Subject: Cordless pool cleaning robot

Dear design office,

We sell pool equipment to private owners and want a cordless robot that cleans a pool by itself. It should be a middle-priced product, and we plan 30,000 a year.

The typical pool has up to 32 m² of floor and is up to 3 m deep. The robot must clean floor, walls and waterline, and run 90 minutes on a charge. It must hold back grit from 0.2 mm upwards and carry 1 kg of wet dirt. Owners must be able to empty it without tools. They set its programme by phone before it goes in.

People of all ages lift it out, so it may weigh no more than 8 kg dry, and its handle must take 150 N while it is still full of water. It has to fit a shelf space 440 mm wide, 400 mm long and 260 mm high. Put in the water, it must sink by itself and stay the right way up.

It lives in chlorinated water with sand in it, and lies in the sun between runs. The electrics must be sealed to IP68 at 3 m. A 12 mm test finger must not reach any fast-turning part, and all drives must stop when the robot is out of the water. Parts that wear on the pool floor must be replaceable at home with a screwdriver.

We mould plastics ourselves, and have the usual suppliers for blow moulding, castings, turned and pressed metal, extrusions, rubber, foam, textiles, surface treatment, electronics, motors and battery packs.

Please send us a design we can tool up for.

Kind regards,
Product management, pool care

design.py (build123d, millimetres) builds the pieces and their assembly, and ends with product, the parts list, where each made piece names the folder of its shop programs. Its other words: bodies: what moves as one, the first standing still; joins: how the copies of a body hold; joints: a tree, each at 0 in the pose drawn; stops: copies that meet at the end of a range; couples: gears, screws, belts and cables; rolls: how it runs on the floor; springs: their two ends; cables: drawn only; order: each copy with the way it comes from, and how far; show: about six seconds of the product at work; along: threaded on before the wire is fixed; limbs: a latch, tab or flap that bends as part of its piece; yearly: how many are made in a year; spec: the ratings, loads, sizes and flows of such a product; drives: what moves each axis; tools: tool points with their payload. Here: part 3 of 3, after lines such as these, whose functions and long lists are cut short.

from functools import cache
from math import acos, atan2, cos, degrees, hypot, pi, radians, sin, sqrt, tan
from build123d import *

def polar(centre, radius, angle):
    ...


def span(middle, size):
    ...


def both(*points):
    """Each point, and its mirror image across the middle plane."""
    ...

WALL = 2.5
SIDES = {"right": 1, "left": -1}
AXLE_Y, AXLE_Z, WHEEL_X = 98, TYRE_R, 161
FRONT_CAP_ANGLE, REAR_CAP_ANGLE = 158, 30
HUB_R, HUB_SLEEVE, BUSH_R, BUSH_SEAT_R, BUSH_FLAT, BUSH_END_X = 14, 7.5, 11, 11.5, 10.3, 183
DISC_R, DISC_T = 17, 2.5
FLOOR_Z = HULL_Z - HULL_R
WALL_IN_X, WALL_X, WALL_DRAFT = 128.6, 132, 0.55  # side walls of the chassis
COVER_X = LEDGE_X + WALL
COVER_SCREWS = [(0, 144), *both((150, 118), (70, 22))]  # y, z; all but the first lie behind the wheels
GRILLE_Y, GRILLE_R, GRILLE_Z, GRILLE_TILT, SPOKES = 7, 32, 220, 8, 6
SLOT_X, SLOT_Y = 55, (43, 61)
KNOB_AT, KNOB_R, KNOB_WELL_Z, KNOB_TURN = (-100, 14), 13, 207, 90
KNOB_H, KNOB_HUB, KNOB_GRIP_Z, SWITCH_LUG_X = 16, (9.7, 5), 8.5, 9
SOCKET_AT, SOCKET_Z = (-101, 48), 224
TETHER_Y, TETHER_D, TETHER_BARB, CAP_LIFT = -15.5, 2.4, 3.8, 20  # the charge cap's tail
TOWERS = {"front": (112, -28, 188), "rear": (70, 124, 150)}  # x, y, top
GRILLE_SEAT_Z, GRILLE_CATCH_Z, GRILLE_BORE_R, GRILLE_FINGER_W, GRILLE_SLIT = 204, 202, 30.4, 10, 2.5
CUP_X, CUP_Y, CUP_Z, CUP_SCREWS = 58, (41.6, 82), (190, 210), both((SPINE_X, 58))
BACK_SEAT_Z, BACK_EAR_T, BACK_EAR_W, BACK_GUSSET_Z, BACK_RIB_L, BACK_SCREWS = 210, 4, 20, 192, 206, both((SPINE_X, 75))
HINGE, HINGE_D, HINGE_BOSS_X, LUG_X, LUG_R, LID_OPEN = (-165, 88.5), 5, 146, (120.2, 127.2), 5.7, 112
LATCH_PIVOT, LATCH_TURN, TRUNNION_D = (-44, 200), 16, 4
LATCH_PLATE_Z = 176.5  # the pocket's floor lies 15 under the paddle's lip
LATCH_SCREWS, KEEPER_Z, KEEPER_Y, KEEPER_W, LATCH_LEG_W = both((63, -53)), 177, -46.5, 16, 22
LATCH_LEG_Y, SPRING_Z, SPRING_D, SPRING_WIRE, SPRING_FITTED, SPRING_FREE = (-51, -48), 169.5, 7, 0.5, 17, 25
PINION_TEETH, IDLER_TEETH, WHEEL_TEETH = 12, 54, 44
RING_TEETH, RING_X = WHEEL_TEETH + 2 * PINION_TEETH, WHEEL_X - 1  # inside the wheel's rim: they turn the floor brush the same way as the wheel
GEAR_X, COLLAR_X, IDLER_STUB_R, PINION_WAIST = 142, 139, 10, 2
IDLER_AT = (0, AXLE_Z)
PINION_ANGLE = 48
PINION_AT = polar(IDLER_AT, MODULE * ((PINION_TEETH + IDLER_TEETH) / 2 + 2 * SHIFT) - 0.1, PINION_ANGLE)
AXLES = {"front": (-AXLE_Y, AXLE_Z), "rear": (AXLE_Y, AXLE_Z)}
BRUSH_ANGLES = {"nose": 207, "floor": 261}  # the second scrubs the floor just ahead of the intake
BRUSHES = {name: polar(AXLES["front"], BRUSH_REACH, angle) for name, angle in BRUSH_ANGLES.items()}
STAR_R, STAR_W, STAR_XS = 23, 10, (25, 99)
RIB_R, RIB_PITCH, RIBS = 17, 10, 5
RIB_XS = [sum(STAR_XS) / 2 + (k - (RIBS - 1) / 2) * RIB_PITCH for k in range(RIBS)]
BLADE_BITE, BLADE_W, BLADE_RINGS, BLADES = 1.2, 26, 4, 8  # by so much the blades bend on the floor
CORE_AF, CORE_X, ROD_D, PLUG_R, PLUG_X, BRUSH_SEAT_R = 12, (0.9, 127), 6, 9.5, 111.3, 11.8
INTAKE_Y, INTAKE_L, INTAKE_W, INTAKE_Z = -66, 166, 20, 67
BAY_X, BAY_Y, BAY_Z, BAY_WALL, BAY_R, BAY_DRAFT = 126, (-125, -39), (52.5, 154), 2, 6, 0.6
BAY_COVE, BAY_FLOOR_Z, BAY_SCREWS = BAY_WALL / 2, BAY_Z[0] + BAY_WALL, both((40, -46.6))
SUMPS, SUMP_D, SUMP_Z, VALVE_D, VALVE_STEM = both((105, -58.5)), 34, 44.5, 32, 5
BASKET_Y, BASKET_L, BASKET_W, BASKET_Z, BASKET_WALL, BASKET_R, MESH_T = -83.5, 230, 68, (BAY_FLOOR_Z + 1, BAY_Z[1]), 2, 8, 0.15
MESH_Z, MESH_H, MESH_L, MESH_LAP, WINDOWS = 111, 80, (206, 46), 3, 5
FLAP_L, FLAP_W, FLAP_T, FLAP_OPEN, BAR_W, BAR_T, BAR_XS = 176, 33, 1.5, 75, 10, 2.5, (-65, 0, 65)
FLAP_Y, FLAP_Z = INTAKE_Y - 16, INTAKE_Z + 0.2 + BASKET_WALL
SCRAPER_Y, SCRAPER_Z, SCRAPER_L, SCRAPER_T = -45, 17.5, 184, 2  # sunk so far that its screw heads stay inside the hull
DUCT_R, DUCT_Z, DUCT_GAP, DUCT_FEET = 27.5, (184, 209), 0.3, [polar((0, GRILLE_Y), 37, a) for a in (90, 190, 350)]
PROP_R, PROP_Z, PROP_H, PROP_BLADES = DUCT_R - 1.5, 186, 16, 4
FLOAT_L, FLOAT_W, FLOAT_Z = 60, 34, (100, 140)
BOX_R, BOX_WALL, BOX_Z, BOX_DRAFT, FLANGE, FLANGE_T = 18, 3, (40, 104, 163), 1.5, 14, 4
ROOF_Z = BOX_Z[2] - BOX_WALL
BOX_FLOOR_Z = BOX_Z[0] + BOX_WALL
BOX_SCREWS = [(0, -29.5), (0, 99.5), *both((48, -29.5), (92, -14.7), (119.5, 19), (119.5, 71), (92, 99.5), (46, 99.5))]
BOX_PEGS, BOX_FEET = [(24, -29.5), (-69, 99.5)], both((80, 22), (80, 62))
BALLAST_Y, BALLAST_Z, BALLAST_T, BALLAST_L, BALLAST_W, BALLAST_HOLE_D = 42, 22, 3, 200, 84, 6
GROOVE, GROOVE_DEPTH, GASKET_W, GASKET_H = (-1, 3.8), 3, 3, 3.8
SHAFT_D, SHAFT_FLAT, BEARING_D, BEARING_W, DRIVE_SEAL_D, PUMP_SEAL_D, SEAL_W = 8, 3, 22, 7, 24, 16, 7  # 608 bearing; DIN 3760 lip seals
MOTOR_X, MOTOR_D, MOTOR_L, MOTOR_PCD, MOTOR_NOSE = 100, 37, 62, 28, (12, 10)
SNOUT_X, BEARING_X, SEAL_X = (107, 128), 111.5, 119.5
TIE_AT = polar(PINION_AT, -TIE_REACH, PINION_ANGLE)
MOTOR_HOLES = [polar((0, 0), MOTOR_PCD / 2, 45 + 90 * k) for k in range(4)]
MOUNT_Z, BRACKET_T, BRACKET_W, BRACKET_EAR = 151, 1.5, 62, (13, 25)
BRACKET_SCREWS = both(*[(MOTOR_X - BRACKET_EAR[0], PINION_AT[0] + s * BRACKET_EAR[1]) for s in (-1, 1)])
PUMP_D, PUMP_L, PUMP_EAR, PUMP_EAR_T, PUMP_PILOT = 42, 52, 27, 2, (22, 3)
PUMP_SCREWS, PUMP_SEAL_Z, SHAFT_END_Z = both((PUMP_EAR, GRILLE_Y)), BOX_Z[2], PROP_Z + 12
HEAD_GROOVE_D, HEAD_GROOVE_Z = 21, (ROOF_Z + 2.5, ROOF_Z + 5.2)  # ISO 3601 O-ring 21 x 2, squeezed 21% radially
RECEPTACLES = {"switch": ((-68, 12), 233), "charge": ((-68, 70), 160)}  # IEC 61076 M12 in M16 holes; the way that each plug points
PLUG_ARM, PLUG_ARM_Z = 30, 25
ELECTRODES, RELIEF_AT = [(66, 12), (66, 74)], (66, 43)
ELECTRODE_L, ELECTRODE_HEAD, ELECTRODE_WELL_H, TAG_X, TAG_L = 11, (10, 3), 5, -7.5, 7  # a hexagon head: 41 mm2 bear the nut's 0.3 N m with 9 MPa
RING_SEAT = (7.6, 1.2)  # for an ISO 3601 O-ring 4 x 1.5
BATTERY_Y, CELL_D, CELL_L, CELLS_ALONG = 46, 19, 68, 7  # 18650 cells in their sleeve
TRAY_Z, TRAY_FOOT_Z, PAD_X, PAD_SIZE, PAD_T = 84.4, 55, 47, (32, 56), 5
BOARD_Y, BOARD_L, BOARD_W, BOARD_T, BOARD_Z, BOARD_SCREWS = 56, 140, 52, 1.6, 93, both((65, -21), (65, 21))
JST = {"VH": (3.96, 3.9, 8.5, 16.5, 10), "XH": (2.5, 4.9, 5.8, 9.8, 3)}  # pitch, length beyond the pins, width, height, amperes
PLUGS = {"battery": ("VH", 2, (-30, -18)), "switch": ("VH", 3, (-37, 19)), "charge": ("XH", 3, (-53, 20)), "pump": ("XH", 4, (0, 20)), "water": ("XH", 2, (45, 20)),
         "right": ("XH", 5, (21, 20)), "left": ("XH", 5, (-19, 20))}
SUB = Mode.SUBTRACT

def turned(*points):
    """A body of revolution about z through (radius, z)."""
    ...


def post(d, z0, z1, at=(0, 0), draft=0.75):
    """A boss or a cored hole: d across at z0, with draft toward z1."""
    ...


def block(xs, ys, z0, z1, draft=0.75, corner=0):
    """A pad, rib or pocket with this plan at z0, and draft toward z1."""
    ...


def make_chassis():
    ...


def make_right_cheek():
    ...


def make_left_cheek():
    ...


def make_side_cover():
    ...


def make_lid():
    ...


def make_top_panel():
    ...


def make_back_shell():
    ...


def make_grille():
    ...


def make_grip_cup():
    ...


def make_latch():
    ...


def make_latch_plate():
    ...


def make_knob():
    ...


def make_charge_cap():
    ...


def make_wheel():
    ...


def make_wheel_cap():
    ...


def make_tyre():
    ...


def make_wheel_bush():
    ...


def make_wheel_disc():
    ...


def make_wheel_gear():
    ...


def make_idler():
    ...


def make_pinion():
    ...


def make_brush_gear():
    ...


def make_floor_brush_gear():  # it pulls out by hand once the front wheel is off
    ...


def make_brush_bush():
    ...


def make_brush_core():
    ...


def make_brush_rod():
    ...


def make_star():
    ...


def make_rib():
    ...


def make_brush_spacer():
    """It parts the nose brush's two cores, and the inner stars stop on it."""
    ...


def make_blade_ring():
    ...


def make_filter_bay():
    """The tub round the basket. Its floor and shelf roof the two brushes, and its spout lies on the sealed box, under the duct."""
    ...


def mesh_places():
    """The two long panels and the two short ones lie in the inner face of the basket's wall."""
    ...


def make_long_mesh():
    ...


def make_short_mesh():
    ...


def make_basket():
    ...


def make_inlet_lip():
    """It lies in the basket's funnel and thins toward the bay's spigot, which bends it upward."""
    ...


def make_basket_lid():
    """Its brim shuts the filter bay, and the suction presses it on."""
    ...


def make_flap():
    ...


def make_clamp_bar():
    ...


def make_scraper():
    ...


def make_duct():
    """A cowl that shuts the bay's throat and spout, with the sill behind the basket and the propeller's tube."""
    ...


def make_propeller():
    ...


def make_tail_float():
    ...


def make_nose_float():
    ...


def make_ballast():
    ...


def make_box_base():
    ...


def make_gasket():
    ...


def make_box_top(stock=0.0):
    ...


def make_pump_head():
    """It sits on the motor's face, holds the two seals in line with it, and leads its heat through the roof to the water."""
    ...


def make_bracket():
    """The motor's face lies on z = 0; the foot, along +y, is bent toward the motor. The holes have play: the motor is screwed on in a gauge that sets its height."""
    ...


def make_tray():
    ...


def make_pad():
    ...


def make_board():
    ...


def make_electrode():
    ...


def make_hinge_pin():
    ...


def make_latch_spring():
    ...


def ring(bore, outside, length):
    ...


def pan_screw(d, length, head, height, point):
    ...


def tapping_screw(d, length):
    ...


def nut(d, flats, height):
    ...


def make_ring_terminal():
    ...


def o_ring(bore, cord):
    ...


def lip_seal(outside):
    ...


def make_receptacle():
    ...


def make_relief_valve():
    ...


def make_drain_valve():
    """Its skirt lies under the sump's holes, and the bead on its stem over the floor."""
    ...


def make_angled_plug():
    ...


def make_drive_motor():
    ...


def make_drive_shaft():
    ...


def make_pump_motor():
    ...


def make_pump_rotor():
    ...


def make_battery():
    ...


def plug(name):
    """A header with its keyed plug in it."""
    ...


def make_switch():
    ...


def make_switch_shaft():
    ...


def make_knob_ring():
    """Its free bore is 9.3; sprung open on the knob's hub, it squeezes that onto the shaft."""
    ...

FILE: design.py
def make_socket():
    with BuildPart() as part:
        add(turned((0, -22), (7, -22), (7, -6.5), (8.5, -6.5), (8.5, -3.5), (6, -3.5), (6, 3), (5.1, 3), (5.1, 6.5), (4, 6.5), (4, -1), (0, -1)))
        add([post(1.6, -1, 5, (x, 0), 0) for x in (-1.8, 1.8)])
    return part.part


def make_socket_nut():
    with BuildPart() as part:
        add(ring(12, 15, 3))
        add([block((s * 5, s * 8), span(0, 1.6), 3, 2, 0) for s in (1, -1)], mode=SUB)
    return part.part


# Places


def side(s, x, at, angle=0):
    """On the right (1) or left (-1) side at (y, z): the piece's z points outward, its x at that angle from +y."""
    return Location(Plane((s * x, *at), (0, *polar((0, 0), 1, angle)), (s, 0, 0)))


def upward(x, y, z):
    return Pos(x, y, z) * Rot(X=180)


def meshed(angle, teeth, other_teeth, toward, near=0):
    """The angle of a gear that lies in that direction from one standing at this angle."""
    fit, pitch = toward + 180 + (toward - angle) * teeth / other_teeth - 180 / other_teeth, 360 / other_teeth
    return fit + pitch * round((near - fit) / pitch)


IDLER_TURN = meshed(FRONT_CAP_ANGLE, WHEEL_TEETH, IDLER_TEETH, 0)
WHEEL_TURN = {"front": FRONT_CAP_ANGLE, "rear": meshed(IDLER_TURN, IDLER_TEETH, WHEEL_TEETH, 0, REAR_CAP_ANGLE)}
PINION_TURN = meshed(IDLER_TURN, IDLER_TEETH, PINION_TEETH, PINION_ANGLE)
BRUSH_TURN = {"nose": meshed(FRONT_CAP_ANGLE, WHEEL_TEETH, PINION_TEETH, BRUSH_ANGLES["nose"], 10),
              "floor": BRUSH_ANGLES["floor"] + (FRONT_CAP_ANGLE - BRUSH_ANGLES["floor"]) * RING_TEETH / PINION_TEETH + 120}
CORNERS = [(s, end) for s in (1, -1) for end in AXLES]


def at_wheels(x, angle=None):
    return [side(s, x, AXLES[end], WHEEL_TURN[end] if angle is None else angle) for s, end in CORNERS]


def at_brush(name, *xs):
    return [side(s, x, BRUSHES[name], BRUSH_TURN[name]) for s in (1, -1) for x in xs]


def at_brushes(x):
    return [side(s, x, BRUSHES[name], BRUSH_TURN[name]) for s in (1, -1) for name in BRUSHES]


def at_motors(x, angle=0):
    return [side(s, x, PINION_AT, angle) for s in (1, -1)]


def on_board(x, y):
    return x, BOARD_Y + y, BOARD_Z + BOARD_T


def at_plug(name):
    return Pos(*on_board(*PLUGS[name][2]))


def at_receptacle(name):
    at, turn = RECEPTACLES[name]
    return Pos(*at, BOX_Z[2]) * Rot(Z=turn)


def placed(piece, places):
    return [place * piece for place in places]


if __name__ == "__main__":
    screw = {(d, length): tapping_screw(d, length) for d, length in ((2.9, 9.5), (2.9, 13), (3.5, 9.5), (3.5, 13), (3.5, 16), (4.2, 19), (4.2, 50))}
    bars = [Pos(0, FLAP_Y, FLAP_Z + FLAP_T), Pos(0, SCRAPER_Y, SCRAPER_Z - SCRAPER_T - BAR_T)]
    brackets = [side(s, MOTOR_X, PINION_AT, 90 - 90 * s) for s in (1, -1)]
    assembly = Compound(children=[
        Pos() * make_chassis(),  # Chassis-1
        Pos() * make_right_cheek(),  # Right cheek-1
        Pos() * make_left_cheek(),  # Left cheek-1
        *placed(make_side_cover(), [Rot(Z=0), Rot(Z=180)]),  # Side cover
        *[side(s, COVER_X + WALL, at) * screw[3.5, 16] for s in (1, -1) for at in COVER_SCREWS],  # Cover screw
        Pos() * make_top_panel(),  # Top panel-1
        Pos() * make_back_shell(),  # Back shell-1
        *[upward(*at, BACK_SEAT_Z - BACK_EAR_T) * screw[3.5, 13] for at in BACK_SCREWS],  # Back screw
        *[upward(s * x, y, top - WALL) * screw[4.2, 19] for x, y, top in TOWERS.values() for s in (1, -1)],  # Tower screw
        Pos(Y=GRILLE_Y) * make_grille(),  # Grille-1
        Pos() * make_grip_cup(),  # Grip cup-1
        *[upward(*at, CUP_Z[1] - WALL) * screw[3.5, 13] for at in CUP_SCREWS],  # Cup screw
        Pos(*KNOB_AT, KNOB_WELL_Z - WALL) * make_switch(),  # Switch-1
        Pos(*KNOB_AT, KNOB_WELL_Z - WALL) * make_switch_shaft(),  # Switch shaft-1
        Pos(*KNOB_AT, KNOB_WELL_Z) * nut(10, 16, 5),  # Switch nut-1
        Pos(*KNOB_AT, KNOB_WELL_Z + 1) * make_knob(),  # Knob-1
        Pos(*KNOB_AT, KNOB_WELL_Z + 1 + KNOB_GRIP_Z) * make_knob_ring(),  # Knob ring-1
        Pos(*SOCKET_AT, SOCKET_Z) * make_socket(),  # Charging socket-1
        Pos(*SOCKET_AT, SOCKET_Z) * make_socket_nut(),  # Socket nut-1
        Pos(*SOCKET_AT, SOCKET_Z) * make_charge_cap(),  # Charge cap-1
        Pos() * make_lid(),  # Lid-1
        *placed(make_hinge_pin(), [side(s, HINGE_BOSS_X, HINGE) for s in (1, -1)]),  # Hinge pin
        Pos() * make_latch(),  # Latch-1
        Pos() * make_latch_plate(),  # Latch plate-1
        Pos(0, LATCH_LEG_Y[0], SPRING_Z) * Rot(X=90) * make_latch_spring(),  # Latch spring-1
        *[upward(*at, LATCH_PLATE_Z) * screw[3.5, 13] for at in LATCH_SCREWS],  # Latch screw
        *placed(make_wheel(), at_wheels(WHEEL_X)),  # Wheel
        *placed(make_tyre(), at_wheels(WHEEL_X)),  # Tyre
        *placed(make_wheel_cap(), at_wheels(WHEEL_X)),  # Wheel cap
        *placed(make_wheel_gear(), at_wheels(GEAR_X)),  # Wheel gear
        *placed(make_wheel_bush(), at_wheels(COLLAR_X, 90)),  # Wheel bush
        *placed(make_wheel_disc(), at_wheels(BUSH_END_X, 90)),  # Wheel disc
        *placed(screw[4.2, 50], at_wheels(BUSH_END_X + DISC_T, 90)),  # Wheel screw
        *placed(make_idler(), [side(s, GEAR_X, IDLER_AT, IDLER_TURN) for s in (1, -1)]),  # Idler
        *placed(make_pinion(), at_motors(GEAR_X, PINION_TURN)),  # Pinion
        *placed(make_brush_gear(), at_brush("nose", GEAR_X)),  # Brush gear
        *placed(make_floor_brush_gear(), at_brush("floor", RING_X)),  # Floor brush gear
        *placed(make_brush_bush(), at_brushes(COLLAR_X)),  # Brush bush
        *placed(make_brush_core(), at_brushes(CORE_X[0])),  # Brush core
        *placed(make_brush_rod(), at_brushes(0)[:2]),  # Brush rod
        at_brush("nose", 0)[0] * make_brush_spacer(),  # Brush spacer-1
        at_brush("floor", -0.8)[0] * ring(6.4, 12, 1.6),  # Brush washer-1
        *placed(make_star(), at_brush("nose", *STAR_XS)),  # Brush star
        *placed(make_rib(), at_brush("nose", *RIB_XS)),  # Brush rib
        *placed(make_blade_ring(), at_brush("floor", *[CORE_X[0] + k * BLADE_W for k in range(BLADE_RINGS)])),  # Blade ring
        Pos() * make_filter_bay(),  # Filter bay-1
        *[Pos(*at, BAY_FLOOR_Z) * screw[3.5, 13] for at in BAY_SCREWS],  # Bay screw
        *placed(make_drain_valve(), [Pos(*at, SUMP_Z) for at in SUMPS]),  # Drain valve
        Pos() * make_basket(),  # Basket-1
        Pos() * make_inlet_lip(),  # Inlet lip-1
        *placed(make_long_mesh(), mesh_places()[:2]),  # Long mesh
        *placed(make_short_mesh(), mesh_places()[2:]),  # Short mesh
        Pos() * make_basket_lid(),  # Basket lid-1
        Pos(0, FLAP_Y, FLAP_Z) * make_flap(),  # Flap-1
        Pos(0, SCRAPER_Y, SCRAPER_Z) * make_scraper(),  # Scraper-1
        *placed(make_clamp_bar(), bars),  # Clamp bar
        *[bar * (upward(x, 0, 0) if k else Pos(x, 0, BAR_T)) * screw[2.9, 13] for k, bar in enumerate(bars) for x in BAR_XS],  # Bar screw
        Pos(0, BALLAST_Y, BALLAST_Z) * make_ballast(),  # Ballast plate-1
        *placed(make_tail_float(), [Pos(*at, FLOAT_Z[0]) for at in both(TOWERS["rear"][:2])]),  # Tail float
        Pos() * make_nose_float(),  # Nose float-1
        Pos() * make_box_base(),  # Box base-1
        Pos() * make_box_top(),  # Box top-1
        Pos(Z=BOX_Z[1] - GROOVE_DEPTH) * make_gasket(),  # Box gasket-1
        *[upward(*at, BOX_Z[1] - BOX_WALL) * screw[3.5, 13] for at in BOX_SCREWS],  # Box screw
        *[upward(*at, BALLAST_Z - WALL) * screw[4.2, 19] for at in BOX_FEET],  # Foot screw
        *[side(s, WALL_X, TIE_AT) * screw[3.5, 16] for s in (1, -1)],  # Tie screw
        *placed(make_drive_motor(), brackets),  # Drive motor
        *placed(make_drive_shaft(), at_motors(MOTOR_X, PINION_TURN)),  # Drive shaft
        *placed(make_bracket(), brackets),  # Motor bracket
        *placed(pan_screw(3, 6, 5.6, 2.4, 0.4), [place * Pos(*at, BRACKET_T) for place in brackets for at in MOTOR_HOLES]),  # Motor screw
        *[upward(*at, MOUNT_Z - BRACKET_T) * screw[3.5, 9.5] for at in BRACKET_SCREWS],  # Bracket screw
        *placed(ring(13.1, BEARING_D, BEARING_W), at_motors(BEARING_X)),  # Bearing outer ring
        *placed(ring(SHAFT_D, 12.5, BEARING_W), at_motors(BEARING_X)),  # Bearing inner ring
        *placed(lip_seal(DRIVE_SEAL_D), at_motors(SEAL_X)),  # Drive seal
        Pos(0, GRILLE_Y, MOUNT_Z) * make_pump_motor(),  # Pump motor-1
        Pos(0, GRILLE_Y, MOUNT_Z) * make_pump_rotor(),  # Pump rotor-1
        *[upward(*at, MOUNT_Z - PUMP_EAR_T) * screw[3.5, 9.5] for at in PUMP_SCREWS],  # Pump screw
        Pos(0, GRILLE_Y, MOUNT_Z) * make_pump_head(),  # Pump head-1
        Pos(0, GRILLE_Y, sum(HEAD_GROOVE_Z) / 2) * o_ring(HEAD_GROOVE_D, 2),  # Pump O-ring-1
        *placed(lip_seal(PUMP_SEAL_D), [Pos(0, GRILLE_Y, PUMP_SEAL_Z + k * SEAL_W) for k in range(2)]),  # Pump seal
        Pos(0, GRILLE_Y, PROP_Z) * make_propeller(),  # Propeller-1
        Pos(0, GRILLE_Y, SHAFT_END_Z + WALL) * pan_screw(4, 10, 8, 3.1, 0.5),  # Propeller screw-1
        Pos() * make_duct(),  # Duct-1
        *[Pos(*at, DUCT_Z[0] + BAY_WALL) * screw[3.5, 13] for at in DUCT_FEET],  # Duct screw
        at_receptacle("switch") * make_receptacle(),  # Switch receptacle-1
        at_receptacle("charge") * make_receptacle(),  # Charge receptacle-1
        *[upward(*at, ROOF_Z) * nut(16, 20, 3) for at, _ in RECEPTACLES.values()],  # Receptacle nut
        at_receptacle("switch") * make_angled_plug(),  # Switch lead plug-1
        at_receptacle("charge") * make_angled_plug(),  # Charge lead plug-1
        *placed(o_ring(4, 1.5), [Pos(*at, BOX_Z[2] - RING_SEAT[1] / 2) for at in ELECTRODES]),  # O-ring
        *placed(make_electrode(), [Pos(*at, BOX_Z[2]) for at in ELECTRODES]),  # Electrode
        *placed(make_ring_terminal(), [upward(*at, ROOF_Z) for at in ELECTRODES]),  # Ring terminal
        *placed(nut(4, 7, 5), [upward(*at, ROOF_Z - 0.8) for at in ELECTRODES]),  # Electrode nut
        Pos(*RELIEF_AT, BOX_Z[2]) * make_relief_valve(),  # Relief valve-1
        upward(*RELIEF_AT, ROOF_Z) * nut(12, 17, 3),  # Valve nut-1
        Pos(0, BATTERY_Y, BOX_FLOOR_Z) * make_battery(),  # Battery-1

        *placed(make_pad(), [Pos(s * PAD_X, BATTERY_Y, BOX_FLOOR_Z + 2 * CELL_D) for s in (1, -1)]),  # Battery pad
        Pos() * make_tray(),  # Battery tray-1
        *[Pos(*at, TRAY_FOOT_Z + WALL) * screw[3.5, 13] for at in BOX_FEET],  # Tray screw
        Pos(0, BOARD_Y, BOARD_Z) * make_board(),  # Main board-1
        *[Pos(*on_board(*at)) * screw[2.9, 9.5] for at in BOARD_SCREWS],  # Board screw
        at_plug("battery") * plug("battery"),  # Power plug-1
        at_plug("switch") * plug("switch"),  # Switch plug-1
        at_plug("charge") * plug("charge"),  # Charge plug-1
        at_plug("pump") * plug("pump"),  # Pump plug-1
        at_plug("water") * plug("water"),  # Water plug-1
        *placed(plug("right"), [at_plug(name) for name in SIDES]),  # Motor plug
    ])


# The product

WHITE, BLUE, NAVY, ORANGE, GREY, BLACK = (f"{colour} plastic" for colour in ("#f4f4f4", "#45bcfb", "#1c4678", "#eaa51e", "#66686b", "#1d1d1f"))
X, Y, Z, DOWN = [1, 0, 0], [0, 1, 0], [0, 0, 1], [0, 0, -1]
RATIO = WHEEL_TEETH / PINION_TEETH
MOTOR_RPM, MOTOR_NM, PUMP_RPM, PUMP_NM = 80, 0.55, 2800, 0.12  # the wheels run at 22 rpm, 0.18 m/s, with 2 N m a side


def copies(name, count, first=1):
    return [f"{name}-{k}" for k in range(first, first + count)]


def put(names, way=None, travel=60):
    return {"put": [names] if isinstance(names, str) else names, **({"from": way, "travel": travel} if way else {})}


def thread(male, d, pitch, z0, z1, at=(0, 0)):
    return {"male": male, "d": d, "pitch": pitch, "from": [*at, z0], "to": [*at, z1]}


def lead(d, *stops):
    return {"d": d, "finish": "black rubber", "through": [["frame", list(at), list(way)] for at, way in stops]}


def plugged(name, aside=0):
    series, _, at = PLUGS[name]
    x, y, z = on_board(*at)
    return (x + aside, y, z + JST[series][3]), DOWN


def plug_end(name):
    at, turn = RECEPTACLES[name]
    return (*polar(at, PLUG_ARM, turn), BOX_Z[2] + PLUG_ARM_Z), (*polar((0, 0), -1, turn), 0)


def under_receptacle(name):
    return (*RECEPTACLES[name][0], BOX_Z[2] - 10), DOWN


def under_electrode(k):
    x, y = ELECTRODES[k]
    return (x + TAG_X, y, ROOF_Z - TAG_L), DOWN


made = {
    "Chassis": ("ASA", WHITE), "Right cheek": ("ASA", WHITE), "Left cheek": ("ASA", WHITE), "Side cover": ("ASA", GREY), "Top panel": ("ASA", BLUE),
    "Back shell": ("ASA", WHITE), "Grille": ("ASA", "#74c4f7 plastic"), "Grip cup": ("ASA", NAVY), "Knob": ("ASA", ORANGE), "Charge cap": ("TPE", "black rubber"),
    "Lid": ("ASA", BLUE), "Hinge pin": ("stainless steel 316", "stainless steel"), "Latch": ("ASA", ORANGE), "Latch plate": ("ASA", NAVY),
    "Latch spring": ("stainless steel 304", "stainless steel"), "Wheel": ("ASA", WHITE), "Tyre": ("TPE", "#232323 rubber"), "Wheel cap": ("PP", WHITE),
    "Wheel gear": ("acetal (POM)", WHITE), "Wheel bush": ("acetal (POM)", WHITE), "Wheel disc": ("acetal (POM)", WHITE), "Idler": ("acetal (POM)", WHITE),
    "Pinion": ("acetal (POM)", WHITE), "Brush gear": ("acetal (POM)", WHITE), "Floor brush gear": ("acetal (POM)", WHITE), "Brush bush": ("HDPE", WHITE),
    "Brush spacer": ("HDPE", WHITE), "Brush core": ("PVC", WHITE),
    "Brush rod": ("stainless steel 316", "stainless steel"), "Brush star": ("TPE", WHITE), "Brush rib": ("TPE", WHITE), "Blade ring": ("TPE", "#d9dcde plastic"),
    "Filter bay": ("ABS", WHITE), "Basket": ("PP", GREY), "Long mesh": ("fabric", "#e8e8e0 fabric"), "Short mesh": ("fabric", "#e8e8e0 fabric"),  # polyester with 180 um openings
    "Inlet lip": ("TPE", "#8a8d90 rubber"), "Basket lid": ("PP", GREY), "Flap": ("silicone", "#c9ccce rubber"), "Scraper": ("TPE", "#8a8d90 rubber"), "Clamp bar": ("ABS", GREY),
    "Ballast plate": ("stainless steel 316", "stainless steel"), "Tail float": ("foam", "#d8d8d0 foam"), "Nose float": ("foam", "#d8d8d0 foam"),  # closed-cell, 0.11 g/cm3
    "Pump head": ("aluminium 6061-T6", "dark grey anodised aluminium"), "Box base": ("PC-ABS V0", "#3b3e42 plastic"), "Box top": ("PC-ABS V0", "#3b3e42 plastic"),
    "Box gasket": ("silicone", "#c0392b rubber"), "Motor bracket": ("galvanised steel DX51D", "zinc steel"), "Propeller": ("PP-GF30", BLACK), "Duct": ("ABS", BLACK),
    "Electrode": ("stainless steel 316", "stainless steel"), "Battery pad": ("foam", "black foam"), "Battery tray": ("ABS V0", GREY), "Main board": ("FR4", "green"),
}
fasteners = {
    "TAPPING 2.9x9.5": ["Board screw"], "TAPPING 2.9x13": ["Bar screw"], "TAPPING 3.5x9.5": ["Bracket screw", "Pump screw"],
    "TAPPING 3.5x13": ["Back screw", "Cup screw", "Latch screw", "Box screw", "Bay screw", "Duct screw", "Tray screw"], "TAPPING 3.5x16": ["Cover screw", "Tie screw"],
    "TAPPING 4.2x19": ["Tower screw", "Foot screw"], "TAPPING 4.2x50": ["Wheel screw"], "ISO10511 M4": ["Electrode nut"], "ISO4035 M10x0.75": ["Switch nut"],
    "ISO7045 M3x6": ["Motor screw"], "ISO7045 M4x10": ["Propeller screw"],  # both are bought with a locking patch
}
gearmotor = "DC gear motor 37 mm 24 V 8 W 50:1 80 rpm with Hall sensor, 12 x 10 bearing nose, ground 8 mm stainless D-shaft 50 long to order"
pump_motor = "brushless pump motor 42 mm 24 V 48 W 2800 rpm with built-in commutation, flange, ground 8 mm stainless D-shaft 47 long to order"
switch = "rotary on/off switch IP68 30 V 10 A with detent, end stops and lead, M10 bushing, 6 mm D-shaft"
codings = {"Switch": "T-coded 63 V 12 A", "Charge": "A-coded 60 V 4 A"}  # so that the plugs can't be swapped
board_plugs = {"Power plug": PLUGS["battery"], "Motor plug": PLUGS["right"], **{f"{name.title()} plug": PLUGS[name] for name in ("switch", "charge", "pump", "water")}}
headers = [*[f"{name}-1" for name in board_plugs], "Motor plug-2"]
pieces = {name: {"folder": name.lower().replace(" ", "_"), "material": material, "finish": finish} for name, (material, finish) in made.items()}
pieces["Electrode"]["threads"] = [thread(True, 4, 0.7, -2, -ELECTRODE_L)]
pieces |= {name: {"bought": size, "material": "stainless steel 316", "finish": "stainless steel"} for size, names in fasteners.items() for name in names}
pieces |= {
    "Drive motor": {"bought": gearmotor, "finish": "zinc steel", "grams": 240, "threads": [thread(False, 3, 0.5, 0, -6, at) for at in MOTOR_HOLES]},
    "Drive shaft": {"bought": gearmotor, "material": "stainless steel 316", "finish": "stainless steel", "grams": 25},
    "Pump motor": {"bought": pump_motor, "finish": "black paint", "grams": 260},
    "Pump rotor": {"bought": pump_motor, "material": "stainless steel 316", "finish": "stainless steel", "grams": 100,
                   "threads": [thread(False, 4, 0.7, SHAFT_END_Z - MOUNT_Z, SHAFT_END_Z - MOUNT_Z - 10)]},
    "Bearing outer ring": {"bought": "BEARING 608"},
    "Bearing inner ring": {"bought": "BEARING 608"},
    "Drive seal": {"bought": "radial lip seal DIN 3760 AS 8x24x7 FKM with dirt lip, greased", "material": "rubber FKM", "finish": "#5a3a28 rubber", "grams": 4},
    "Pump seal": {"bought": "radial lip seal DIN 3760 AS 8x16x7 FKM with dirt lip, greased", "material": "rubber FKM", "finish": "#5a3a28 rubber", "grams": 2},
    "O-ring": {"bought": "ORING 4x1.5", "material": "rubber EPDM"},
    "Brush washer": {"bought": "NYLON M6"},
    "Pump O-ring": {"bought": "ORING 21x2", "material": "rubber EPDM"},
    **{f"{name} receptacle": {"bought": f"M12 panel receptacle IP68 {kind}, potted, with O-ring and lead, M16x1.5", "material": "stainless steel 316", "finish": "stainless steel", "grams": 20,
                              "threads": [thread(True, 16, 1.5, 0, -10), thread(True, 12, 1, 5, 14)]} for name, kind in codings.items()},
    **{f"{name} lead plug": {"bought": f"M12 angled plug IP68 {kind}, moulded on its lead", "finish": BLACK, "grams": 12, "threads": [thread(False, 12, 1, 5, 14)]} for name, kind in codings.items()},
    "Receptacle nut": {"bought": "lock nut M16x1.5, 20 across flats", "material": "brass C360", "finish": "nickel", "threads": [thread(False, 16, 1.5, 0, 3)]},
    # It lets a failing cell's gas out. The finished box is tested for leaks by drawing a vacuum through it, so no seal is made after the test.
    "Relief valve": {"bought": "pressure relief valve IP68 M12x1.5 with O-ring, opens outward at 0.3 bar", "material": "stainless steel 316", "finish": "stainless steel", "grams": 16,
                     "threads": [thread(True, 12, 1.5, 0, -10)]},
    "Valve nut": {"bought": "lock nut M12x1.5, 17 across flats", "material": "brass C360", "finish": "nickel", "threads": [thread(False, 12, 1.5, 0, 3)]},
    "Drain valve": {"bought": "umbrella check valve 32 mm, silicone, not preloaded", "material": "silicone", "finish": "#c9ccce rubber"},
    "Socket nut": {"bought": "slotted round nut M12x1", "material": "stainless steel 316", "finish": "stainless steel", "threads": [thread(False, 12, 1, 0, 3)]},
    "Knob ring": {"bought": "split spring clip for a 9.5 mm knob hub", "material": "stainless spring steel 301", "finish": "stainless steel", "flexible": True},
    "Ring terminal": {"bought": "ring terminal M4, tinned", "material": "copper", "finish": "tin"},
    "Switch": {"bought": switch, "finish": BLACK, "grams": 16, "threads": [thread(True, 10, 0.75, 0, 8)]},
    "Switch shaft": {"bought": switch, "material": "stainless steel 316", "finish": "stainless steel", "grams": 4},
    "Charging socket": {"bought": "charging socket IP68 2-pin 30 V 3 A with lead, rear mounting M12x1", "finish": BLACK, "grams": 10, "threads": [thread(True, 12, 1, -3.5, 3)]},
    "Battery": {"bought": "lithium-ion battery pack 7S2P 25.2 V 5.2 Ah 131 Wh with protection board and thermistor", "finish": "#2d6fc4 plastic", "grams": 700},
    **{name: {"bought": f"JST {series} {poles}-pin header and plug, {JST[series][4]} A", "material": "PA6", "finish": WHITE} for name, (series, poles, _) in board_plugs.items()},
}

bodies = {
    "frame": ["Chassis-1"], "propeller": ["Pump rotor-1", "Propeller-1", "Propeller screw-1"], "knob": ["Knob-1", "Knob ring-1", "Switch shaft-1"], "charge cap": ["Charge cap-1"],
    "lid": ["Lid-1", "Latch plate-1", "Latch spring-1", *copies("Latch screw", 2)], "latch": ["Latch-1"],
    "basket": ["Basket-1", "Inlet lip-1", "Basket lid-1", *copies("Long mesh", 2), *copies("Short mesh", 2), "Flap-1", "Clamp bar-1", *copies("Bar screw", 3)],
}
joints = [
    {"name": "pump", "type": "hinge", "on": "frame", "moves": "propeller", "at": [0, GRILLE_Y, MOUNT_Z], "axis": Z},  # anticlockwise from above: it throws the water up and keeps its screw tight
    {"name": "latch", "type": "hinge", "on": "lid", "moves": "latch", "at": [0, *LATCH_PIVOT], "axis": [-1, 0, 0], "range": [0, LATCH_TURN]},
    {"name": "lid", "type": "hinge", "on": "frame", "moves": "lid", "at": [0, *HINGE], "axis": X, "range": [0, LID_OPEN], "after": {"latch": LATCH_TURN}, "holds_by": "hand"},
    {"name": "basket", "type": "slide", "on": "frame", "moves": "basket", "at": [0, BASKET_Y, BASKET_Z[0]], "axis": Z, "range": [0, 200], "comes_out": True,
     "after": {"latch": LATCH_TURN, "lid": LID_OPEN}, "holds_by": "hand"},
    {"name": "knob", "type": "hinge", "on": "frame", "moves": "knob", "at": [*KNOB_AT, KNOB_WELL_Z], "axis": DOWN, "range": [0, KNOB_TURN], "holds_by": ["Switch-1", "Switch shaft-1"]},
    {"name": "charge cap", "type": "slide", "on": "frame", "moves": "charge cap", "at": [*SOCKET_AT, SOCKET_Z], "axis": Z, "range": [0, CAP_LIFT], "holds_by": ["Charge cap-1", "Charging socket-1"]},
]
joins = [
    ["Knob-1", "Switch shaft-1", "press"], ["Knob ring-1", "Knob-1", "clamp"], ["Basket lid-1", "Basket-1", "snap"], ["Nose float-1", "Filter bay-1", "press"],
    ["Grille-1", "Top panel-1", "snap"], *[[name, "Filter bay-1", "snap"] for name in copies("Drain valve", 2)],
    *[[name, "Battery tray-1", "glue"] for name in copies("Battery pad", 2)], *[[name, "Pump head-1", "press"] for name in copies("Pump seal", 2)],
    *[[name, "Basket-1", "overmould"] for name in copies("Long mesh", 2) + copies("Short mesh", 2) + ["Inlet lip-1"]],
    *[[name, "Main board-1", "solder"] for name in headers],
]
drives = [{"joint": "pump", "by": ["Pump motor-1", "Pump rotor-1"], "rated": PUMP_NM, "peak": 0.18, "speed": 6 * PUMP_RPM}]
couples, wheels, motor_groups, into_box, seal_steps, nose_steps, side_steps, wheel_steps = [], [], [], [], [], [], [], []
middles = {"nose": ["Brush rod-1", "Brush spacer-1"], "floor": ["Brush rod-2", "Brush washer-1"]}
brush_steps = {name: [put(rod), put(middle, X, 150)] for name, (rod, middle) in middles.items()}
for n, (name, s) in enumerate(SIDES.items(), 1):
    out = [s, 0, 0]
    bodies |= {f"{name} pinion": [f"Pinion-{n}", f"Drive shaft-{n}", f"Bearing inner ring-{n}"], f"{name} idler": [f"Idler-{n}"]}
    axes = {"pinion": (GEAR_X, PINION_AT), "idler": (GEAR_X, IDLER_AT)}
    drives.append({"joint": f"{name} pinion", "by": [f"Drive motor-{n}", f"Drive shaft-{n}"], "rated": MOTOR_NM, "peak": 1.5, "speed": 6 * MOTOR_RPM})
    couples.append({"follows": f"{name} idler", "drive": f"{name} pinion", "ratio": -PINION_TEETH / IDLER_TEETH, "between": [f"Idler-{n}", f"Pinion-{n}"]})
    joins += [[f"Pinion-{n}", f"Drive shaft-{n}", "press"], [f"Bearing inner ring-{n}", f"Drive shaft-{n}", "press"],  # push fits; the flat drives the pinion
              [f"Bearing outer ring-{n}", "Box top-1", "press"], [f"Drive seal-{n}", "Box top-1", "press"], [f"Hinge pin-{n}", "Chassis-1", "press"], [f"Tail float-{n}", "Chassis-1", "press"]]
    front, rear = 2 * n - 1, 2 * n
    for end, k in zip(AXLES, (front, rear)):
        wheel = f"{name} {end} wheel"
        bodies[wheel] = [f"{part}-{k}" for part in ("Wheel", "Tyre", "Wheel cap", "Wheel gear")]
        axes[f"{end} wheel"] = WHEEL_X, AXLES[end]
        wheels.append([wheel, f"Tyre-{k}"])
        couples.append({"follows": wheel, "drive": f"{name} idler", "ratio": -IDLER_TEETH / WHEEL_TEETH, "between": [f"Wheel gear-{k}", f"Idler-{n}"]})
        joins += [[f"Tyre-{k}", f"Wheel-{k}", "press"], [f"Wheel cap-{k}", f"Wheel-{k}", "snap"], [f"Wheel-{k}", f"Wheel gear-{k}", "press"]]  # a push fit: dogs and disc hold the wheel
    brushes = {"nose": (f"Brush gear-{n}", f"Wheel gear-{front}", -RATIO, [f"Brush star-{front}", *copies("Brush rib", RIBS, RIBS * (n - 1) + 1), f"Brush star-{rear}"]),
               "floor": (f"Floor brush gear-{n}", f"Wheel-{front}", RING_TEETH / PINION_TEETH, copies("Blade ring", BLADE_RINGS, BLADE_RINGS * (n - 1) + 1))}
    for k, (kind, (gear, driver, ratio, rings)) in enumerate(brushes.items(), front):
        brush = f"{name} {kind} brush"
        bodies[brush] = [gear, f"Brush core-{k}", *rings, *(middles[kind] if s > 0 else [])]  # the rod and what parts the cores float between both halves
        axes[f"{kind} brush"] = WALL_X, BRUSHES[kind]
        couples.append({"follows": brush, "drive": f"{name} front wheel", "ratio": ratio, "between": [gear, driver]})
        joins += [*[[b, f"Brush core-{k}", "press"] for b in rings], [f"Brush bush-{k}", "Chassis-1", "press"]]
        brush_steps[kind] += [put(f"Brush core-{k}", out, 140), *[put(b, out, 130) for b in rings]]
    joints += [{"name": f"{name} {axis}", "type": "hinge", "on": "frame", "moves": f"{name} {axis}", "at": [s * x, *at], "axis": X} for axis, (x, at) in axes.items()]
    motor_groups.append({"group": f"{name} motor", "steps": [put([f"Drive motor-{n}", f"Drive shaft-{n}"]), put(f"Motor bracket-{n}", out), put(copies("Motor screw", 4, 4 * n - 3), out)]})
    into_box += [put([f"Bearing outer ring-{n}", f"Bearing inner ring-{n}"], out, 30), {"put": [f"@{name} motor"], "path": [[-46 * s, 0, 0], [0, 0, -70]]}]
    seal_steps.append(put(f"Drive seal-{n}", out, 40))  # last: until then a tube in its seat backs the bearing's inner ring while the shaft goes through
    each = lambda part: [f"{part}-{front}", f"{part}-{rear}"]
    nose_steps += [put(each("Brush bush"), out), put(f"Brush gear-{n}", out, 80)]
    side_steps += [put(f"Hinge pin-{n}", out), put(each("Wheel bush"), out), put(each("Wheel gear"), out), put(f"Idler-{n}", out), put(f"Pinion-{n}", out),
                   put(f"{name.title()} cheek-1", out, 80), put(f"Side cover-{n}", out), put(copies("Cover screw", 5, 5 * n - 4), out)]
    wheel_steps += [put(each(part), out) for part in ("Wheel", "Tyre", "Wheel disc", "Wheel screw", "Wheel cap")]

order = [
    *motor_groups,
    {"group": "pump head", "steps": [put("Pump head-1"), put("Pump seal-1", Z), put("Pump seal-2", Z), put("Pump O-ring-1", Z)]},
    {"group": "tray", "steps": [put("Battery tray-1"), put(copies("Battery pad", 2), DOWN)]},
    {"group": "box top", "steps": [
        put("Box top-1"), put([f"{name} receptacle-1" for name in codings], Z), put(copies("Receptacle nut", 2), DOWN, 70),
        put("Relief valve-1", Z), put("Valve nut-1", DOWN, 70), put(copies("O-ring", 2), Z),
        put(copies("Electrode", 2), Z), put(copies("Ring terminal", 2), DOWN, 70), put(copies("Electrode nut", 2), DOWN, 70), *into_box, put(copies("Bracket screw", 4), DOWN, 70),
        *seal_steps, put("@pump head", DOWN, 90), put(["Pump motor-1", "Pump rotor-1"], DOWN, 110), put(copies("Pump screw", 2), DOWN, 70)]},
    {"group": "board", "steps": [put("Main board-1"), put(headers, Z)]},
    {"group": "box", "steps": [
        put("Box base-1"), put("Battery-1", Z, 80), put("@tray", Z), put(copies("Tray screw", 4), Z, 70), put("@board", Z),
        put(copies("Board screw", 4), Z), put("Box gasket-1", Z), put("@box top", Z), put(copies("Box screw", len(BOX_SCREWS)), DOWN, 100)]},
    {"group": "bay", "steps": [put("Filter bay-1"), put(copies("Drain valve", 2), DOWN), put("Nose float-1", Z, 100)]},
    {"group": "nose brush", "steps": brush_steps["nose"]},
    {"group": "floor brush", "steps": brush_steps["floor"]},
    {"group": "knob", "steps": [put("Knob-1"), put("Knob ring-1", DOWN)]},
    {"group": "top", "steps": [
        put("Top panel-1"), put("Grip cup-1", DOWN), put(copies("Cup screw", 2), DOWN), put("Back shell-1", DOWN),
        put(copies("Back screw", 2), DOWN, 150), put(["Switch-1", "Switch shaft-1"], DOWN, 150), put("Switch nut-1", Z), put("@knob", Z), put("Charging socket-1", DOWN, 150),
        put("Socket nut-1", Z), put("Charge cap-1", Z)]},
    {"group": "basket", "steps": [
        put("Basket-1"), put(copies("Long mesh", 2) + copies("Short mesh", 2), Z, 130),  # the panels are moulded in, not put in afterwards
        put("Inlet lip-1", DOWN),  # moulded on as well
        put("Flap-1", Z, 120), put("Clamp bar-1", Z, 120), put(copies("Bar screw", 3), Z, 130), put("Basket lid-1", Z)]},
    {"group": "latch", "steps": [put("Latch plate-1"), put("Latch-1", Z), put("Latch spring-1", DOWN, 30)]},
    {"group": "lid", "steps": [put("Lid-1"), put("@latch", DOWN, 130), put(copies("Latch screw", 2), DOWN, 130)]},
    put("Chassis-1"),
    put("Scraper-1", DOWN), put("Clamp bar-2", DOWN), put(copies("Bar screw", 3, 4), DOWN),
    {"put": ["@nose brush"], "path": [[0, 6, 12], [0, 0, 160]]}, *nose_steps,
    put("Ballast plate-1", Z, 180), put("@box", Z, 180), *[put(f"Tie screw-{n}", [s, 0, 0]) for n, s in enumerate(SIDES.values(), 1)],
    put(copies("Foot screw", 4), DOWN), put(copies("Tail float", 2), Z, 110),
    put("@bay", Z, 190), put(copies("Bay screw", 2), Z, 150), put("Duct-1", Z), put(copies("Duct screw", 3), Z), put("Propeller-1", Z), put("Propeller screw-1", Z),
    put([f"{name} lead plug-1" for name in codings], Z), put("@top", Z, 150), put(copies("Tower screw", 4), DOWN, 220), put("Grille-1", Z), put("@basket", Z, 210),
    {"put": ["@lid"], "path": [[0, -6, 0.2], [0, -60, 160]]}, *side_steps,
    put("@floor brush", DOWN, 80), *[put(f"Floor brush gear-{n}", [s, 0, 0], 90) for n, s in enumerate(SIDES.values(), 1)], *wheel_steps,
]

product = {
    "name": "Cordless pool cleaning robot",
    "yearly": 30000,
    "pieces": pieces,
    "bodies": bodies,
    "joins": joins,
    "joints": joints,
    "stops": [{"joint": "lid", "at": 0, "between": ["Lid-1", "Top panel-1"]}, {"joint": "lid", "at": LID_OPEN, "between": ["Lid-1", "Chassis-1"]},
              {"joint": "basket", "at": 0, "between": ["Basket lid-1", "Filter bay-1"]},
              {"joint": "charge cap", "at": 0, "between": ["Charge cap-1", "Top panel-1"]}, {"joint": "charge cap", "at": CAP_LIFT, "between": ["Charge cap-1", "Top panel-1"]},
              {"joint": "latch", "at": 0, "between": ["Latch-1", "Latch plate-1"]}, {"joint": "latch", "at": LATCH_TURN, "between": ["Latch-1", "Latch plate-1"]}],
    "couples": couples,
    "drives": drives,
    "rolls": {"along": [0, -1, 0], "wheels": wheels[:2], "driven_by": "right rear wheel"},  # the left wheels roll too, on their own motor, and steer by their speed
    "springs": [{"copy": "Latch spring-1", "from": ["latch", [0, LATCH_LEG_Y[0], SPRING_Z]], "to": ["lid", [0, LATCH_LEG_Y[0] - SPRING_FITTED, SPRING_Z]]}],
    "limbs": [{"name": "intake flap", "of": "Flap-1", "box": [[-FLAP_L, BAR_W / 2 + 2, -1], [FLAP_L, FLAP_W, FLAP_T + 1]], "at": [0, FLAP_Y + BAR_W / 2 + 2, FLAP_Z + FLAP_T / 2], "axis": X, "range": [0, FLAP_OPEN]}],
    "tools": [{"on": "Basket-1", "at": [0, BASKET_Y, MESH_Z], "payload_kg": 1}],  # wet dirt
    # Rails. Pack: 25.2 V (29.4 V full), 131 Wh, with its own protection, by the battery plug through a 7 A fuse; 2.6 A mean, 4.7 A at stall.
    # Motor rail: the pack behind the knob's switch (switch plug and receptacle), which is also the stop: it cuts every drive and the controller.
    # A diode across the switch returns to the pack what the gearmotors generate when the wheels are turned by hand, so the rail stays under 31 V.
    # 3.3 V, 1 A: converter on the motor rail, for the Bluetooth controller, the inertial sensor and the Hall encoders.
    # Gearmotors: 0.35 A each, limited to 0.85 A (1.5 N m) by their DRV8871 bridges; five-core leads to the right and left plugs carry motor and encoder.
    # Pump: 1.9 A, 3 A at start, on the motor rail with a shunt in its return; its lead also carries speed command and tacho.
    # Electrodes: pulses of 3.3 V, 0.1 ms ten times a second, from a controller pin through 4.7 k, by the water plug; a steady current would eat them.
    # Pool water gives 2 k at most, a wet roof far more; out of water the controller stops all motors.
    # Charger: 29.4 V, 2 A, from the socket by the charge receptacle and plug, through a diode and the fuse to the pack.
    # The inner leads are long enough to be plugged while the box's top is tilted 60 degrees on its rear edge, the outer two while the top panel is held 100 higher.
    "cables": [
        lead(4, ((-30, BATTERY_Y - CELL_L / 2, 56), (0, -1, 0)), ((-30, -4, 72), Z), ((-30, -4, 108), Z), ((-30, 17, 127), Y), plugged("battery")),
        lead(5, ((*KNOB_AT, KNOB_WELL_Z - WALL - 17), DOWN), ((-90, 31, 168), (0.3, 1, -0.1)), ((-104, 50, 167), (-1, 0.1, -0.1)), ((-121, 32, 160), (0, -1, -0.3)), ((-118, 3, 152), (0.3, -1, -0.1)),
             ((-105, -14, 155), (0.6, -0.7, 0.4)), ((-96, -24, 172), (0.1, -0.1, 1)), plug_end("switch")),
        lead(4, ((*SOCKET_AT, SOCKET_Z - 22), DOWN), ((-100, 66, 177), (0.1, 1, -0.35)), ((-95, 98, 165), (0, 1, -0.3)), ((-111, 114, 165), (-1, 0, 0.35)), ((-121, 98, 180), (0.1, -1, 0.7)),
             plug_end("charge")),
        lead(4, under_receptacle("switch"), ((-47, 12, 137), (1, 0.7, 0)), ((-30, 30, 144), (0.2, 1, 0.2)), ((-30, 60, 146), (-0.3, 1, -0.1)), plugged("switch")),
        lead(3, under_receptacle("charge"), ((-81, 72, 136), (-1, 0.1, -0.4)), ((-92, 72, 120), (0, 0.2, -1)), ((-81, 78, 109), (1, 0.3, 0)), ((-71, 83, 122), (-0.1, 0, 1)),
             ((-60, 79, 134), (1, -0.3, -0.2)), plugged("charge")),
        *[lead(3, ((s * (MOTOR_X - MOTOR_L), PINION_AT[0] + 6, PINION_AT[1] + 3), (-s, 0, 0)), ((s * 17, 47, 141), (-s, 0, 0.3)), ((s * 6, 60, 145), Y), ((s * 14, 77, 135), (s, 0.3, -1)),
               plugged(name)) for name, s in SIDES.items()],
        lead(3.5, ((0, GRILLE_Y + PUMP_D / 2, 104), Y), ((0, 42, 120), Z), ((0, 58, 136), Y), plugged("pump")),
        lead(1.5, under_electrode(0), ((38, 12, 138), (-1, 0.5, 0)), ((27, 45, 146), Y), ((36, 74, 134), (0.5, 0.5, -1)), plugged("water", -1.25)),
        lead(1.5, under_electrode(1), ((70, 76, 143), X), ((88, 76, 132), DOWN), ((70, 76, 122), (-1, 0, 0)), plugged("water", 1.25)),
    ],
    "order": order,
    "show": [{"move": {"knob": KNOB_TURN}, "seconds": 0.4}, {"move": {"right pinion": 960, "left pinion": 960, "pump": 2160, "intake flap": FLAP_OPEN}, "seconds": 2, "steady": True},
             {"move": {"right pinion": 0, "left pinion": 0, "pump": 4320, "intake flap": 0}, "seconds": 2, "steady": True}, {"move": {"knob": 0, "latch": LATCH_TURN}, "seconds": 0.4},
             {"move": {"lid": LID_OPEN}, "seconds": 0.9}, {"move": {"basket": 130}, "seconds": 0.9}],
    "spec": {
        "grams": 7000,
        "size": [392, 356, 233], "volts": 25.2, "watts": 60, "run_hours": 1.5, "ip": 68,
        "flows": [{"of": "water", "bar": 0.05, "in": [0, INTAKE_Y, FLOOR_Z + 3], "out": [12, GRILLE_Y, GRILLE_SEAT_Z + 7], "open": {"intake flap": FLAP_OPEN}, "bore": 15}],
        "work": [{"drive": "right pinion", "by": "motor", "out": "right rear wheel", "travel": 360 / RATIO, "newtons": 1500, "rated": 1000 * MOTOR_NM}],
        "loads": [{"on": "Top panel-1", "newtons": 150, "way": Z, "at": [0, SLOT_Y[1] + 8, 222]}],  # lifted by the hand slot, full of water
    },
}
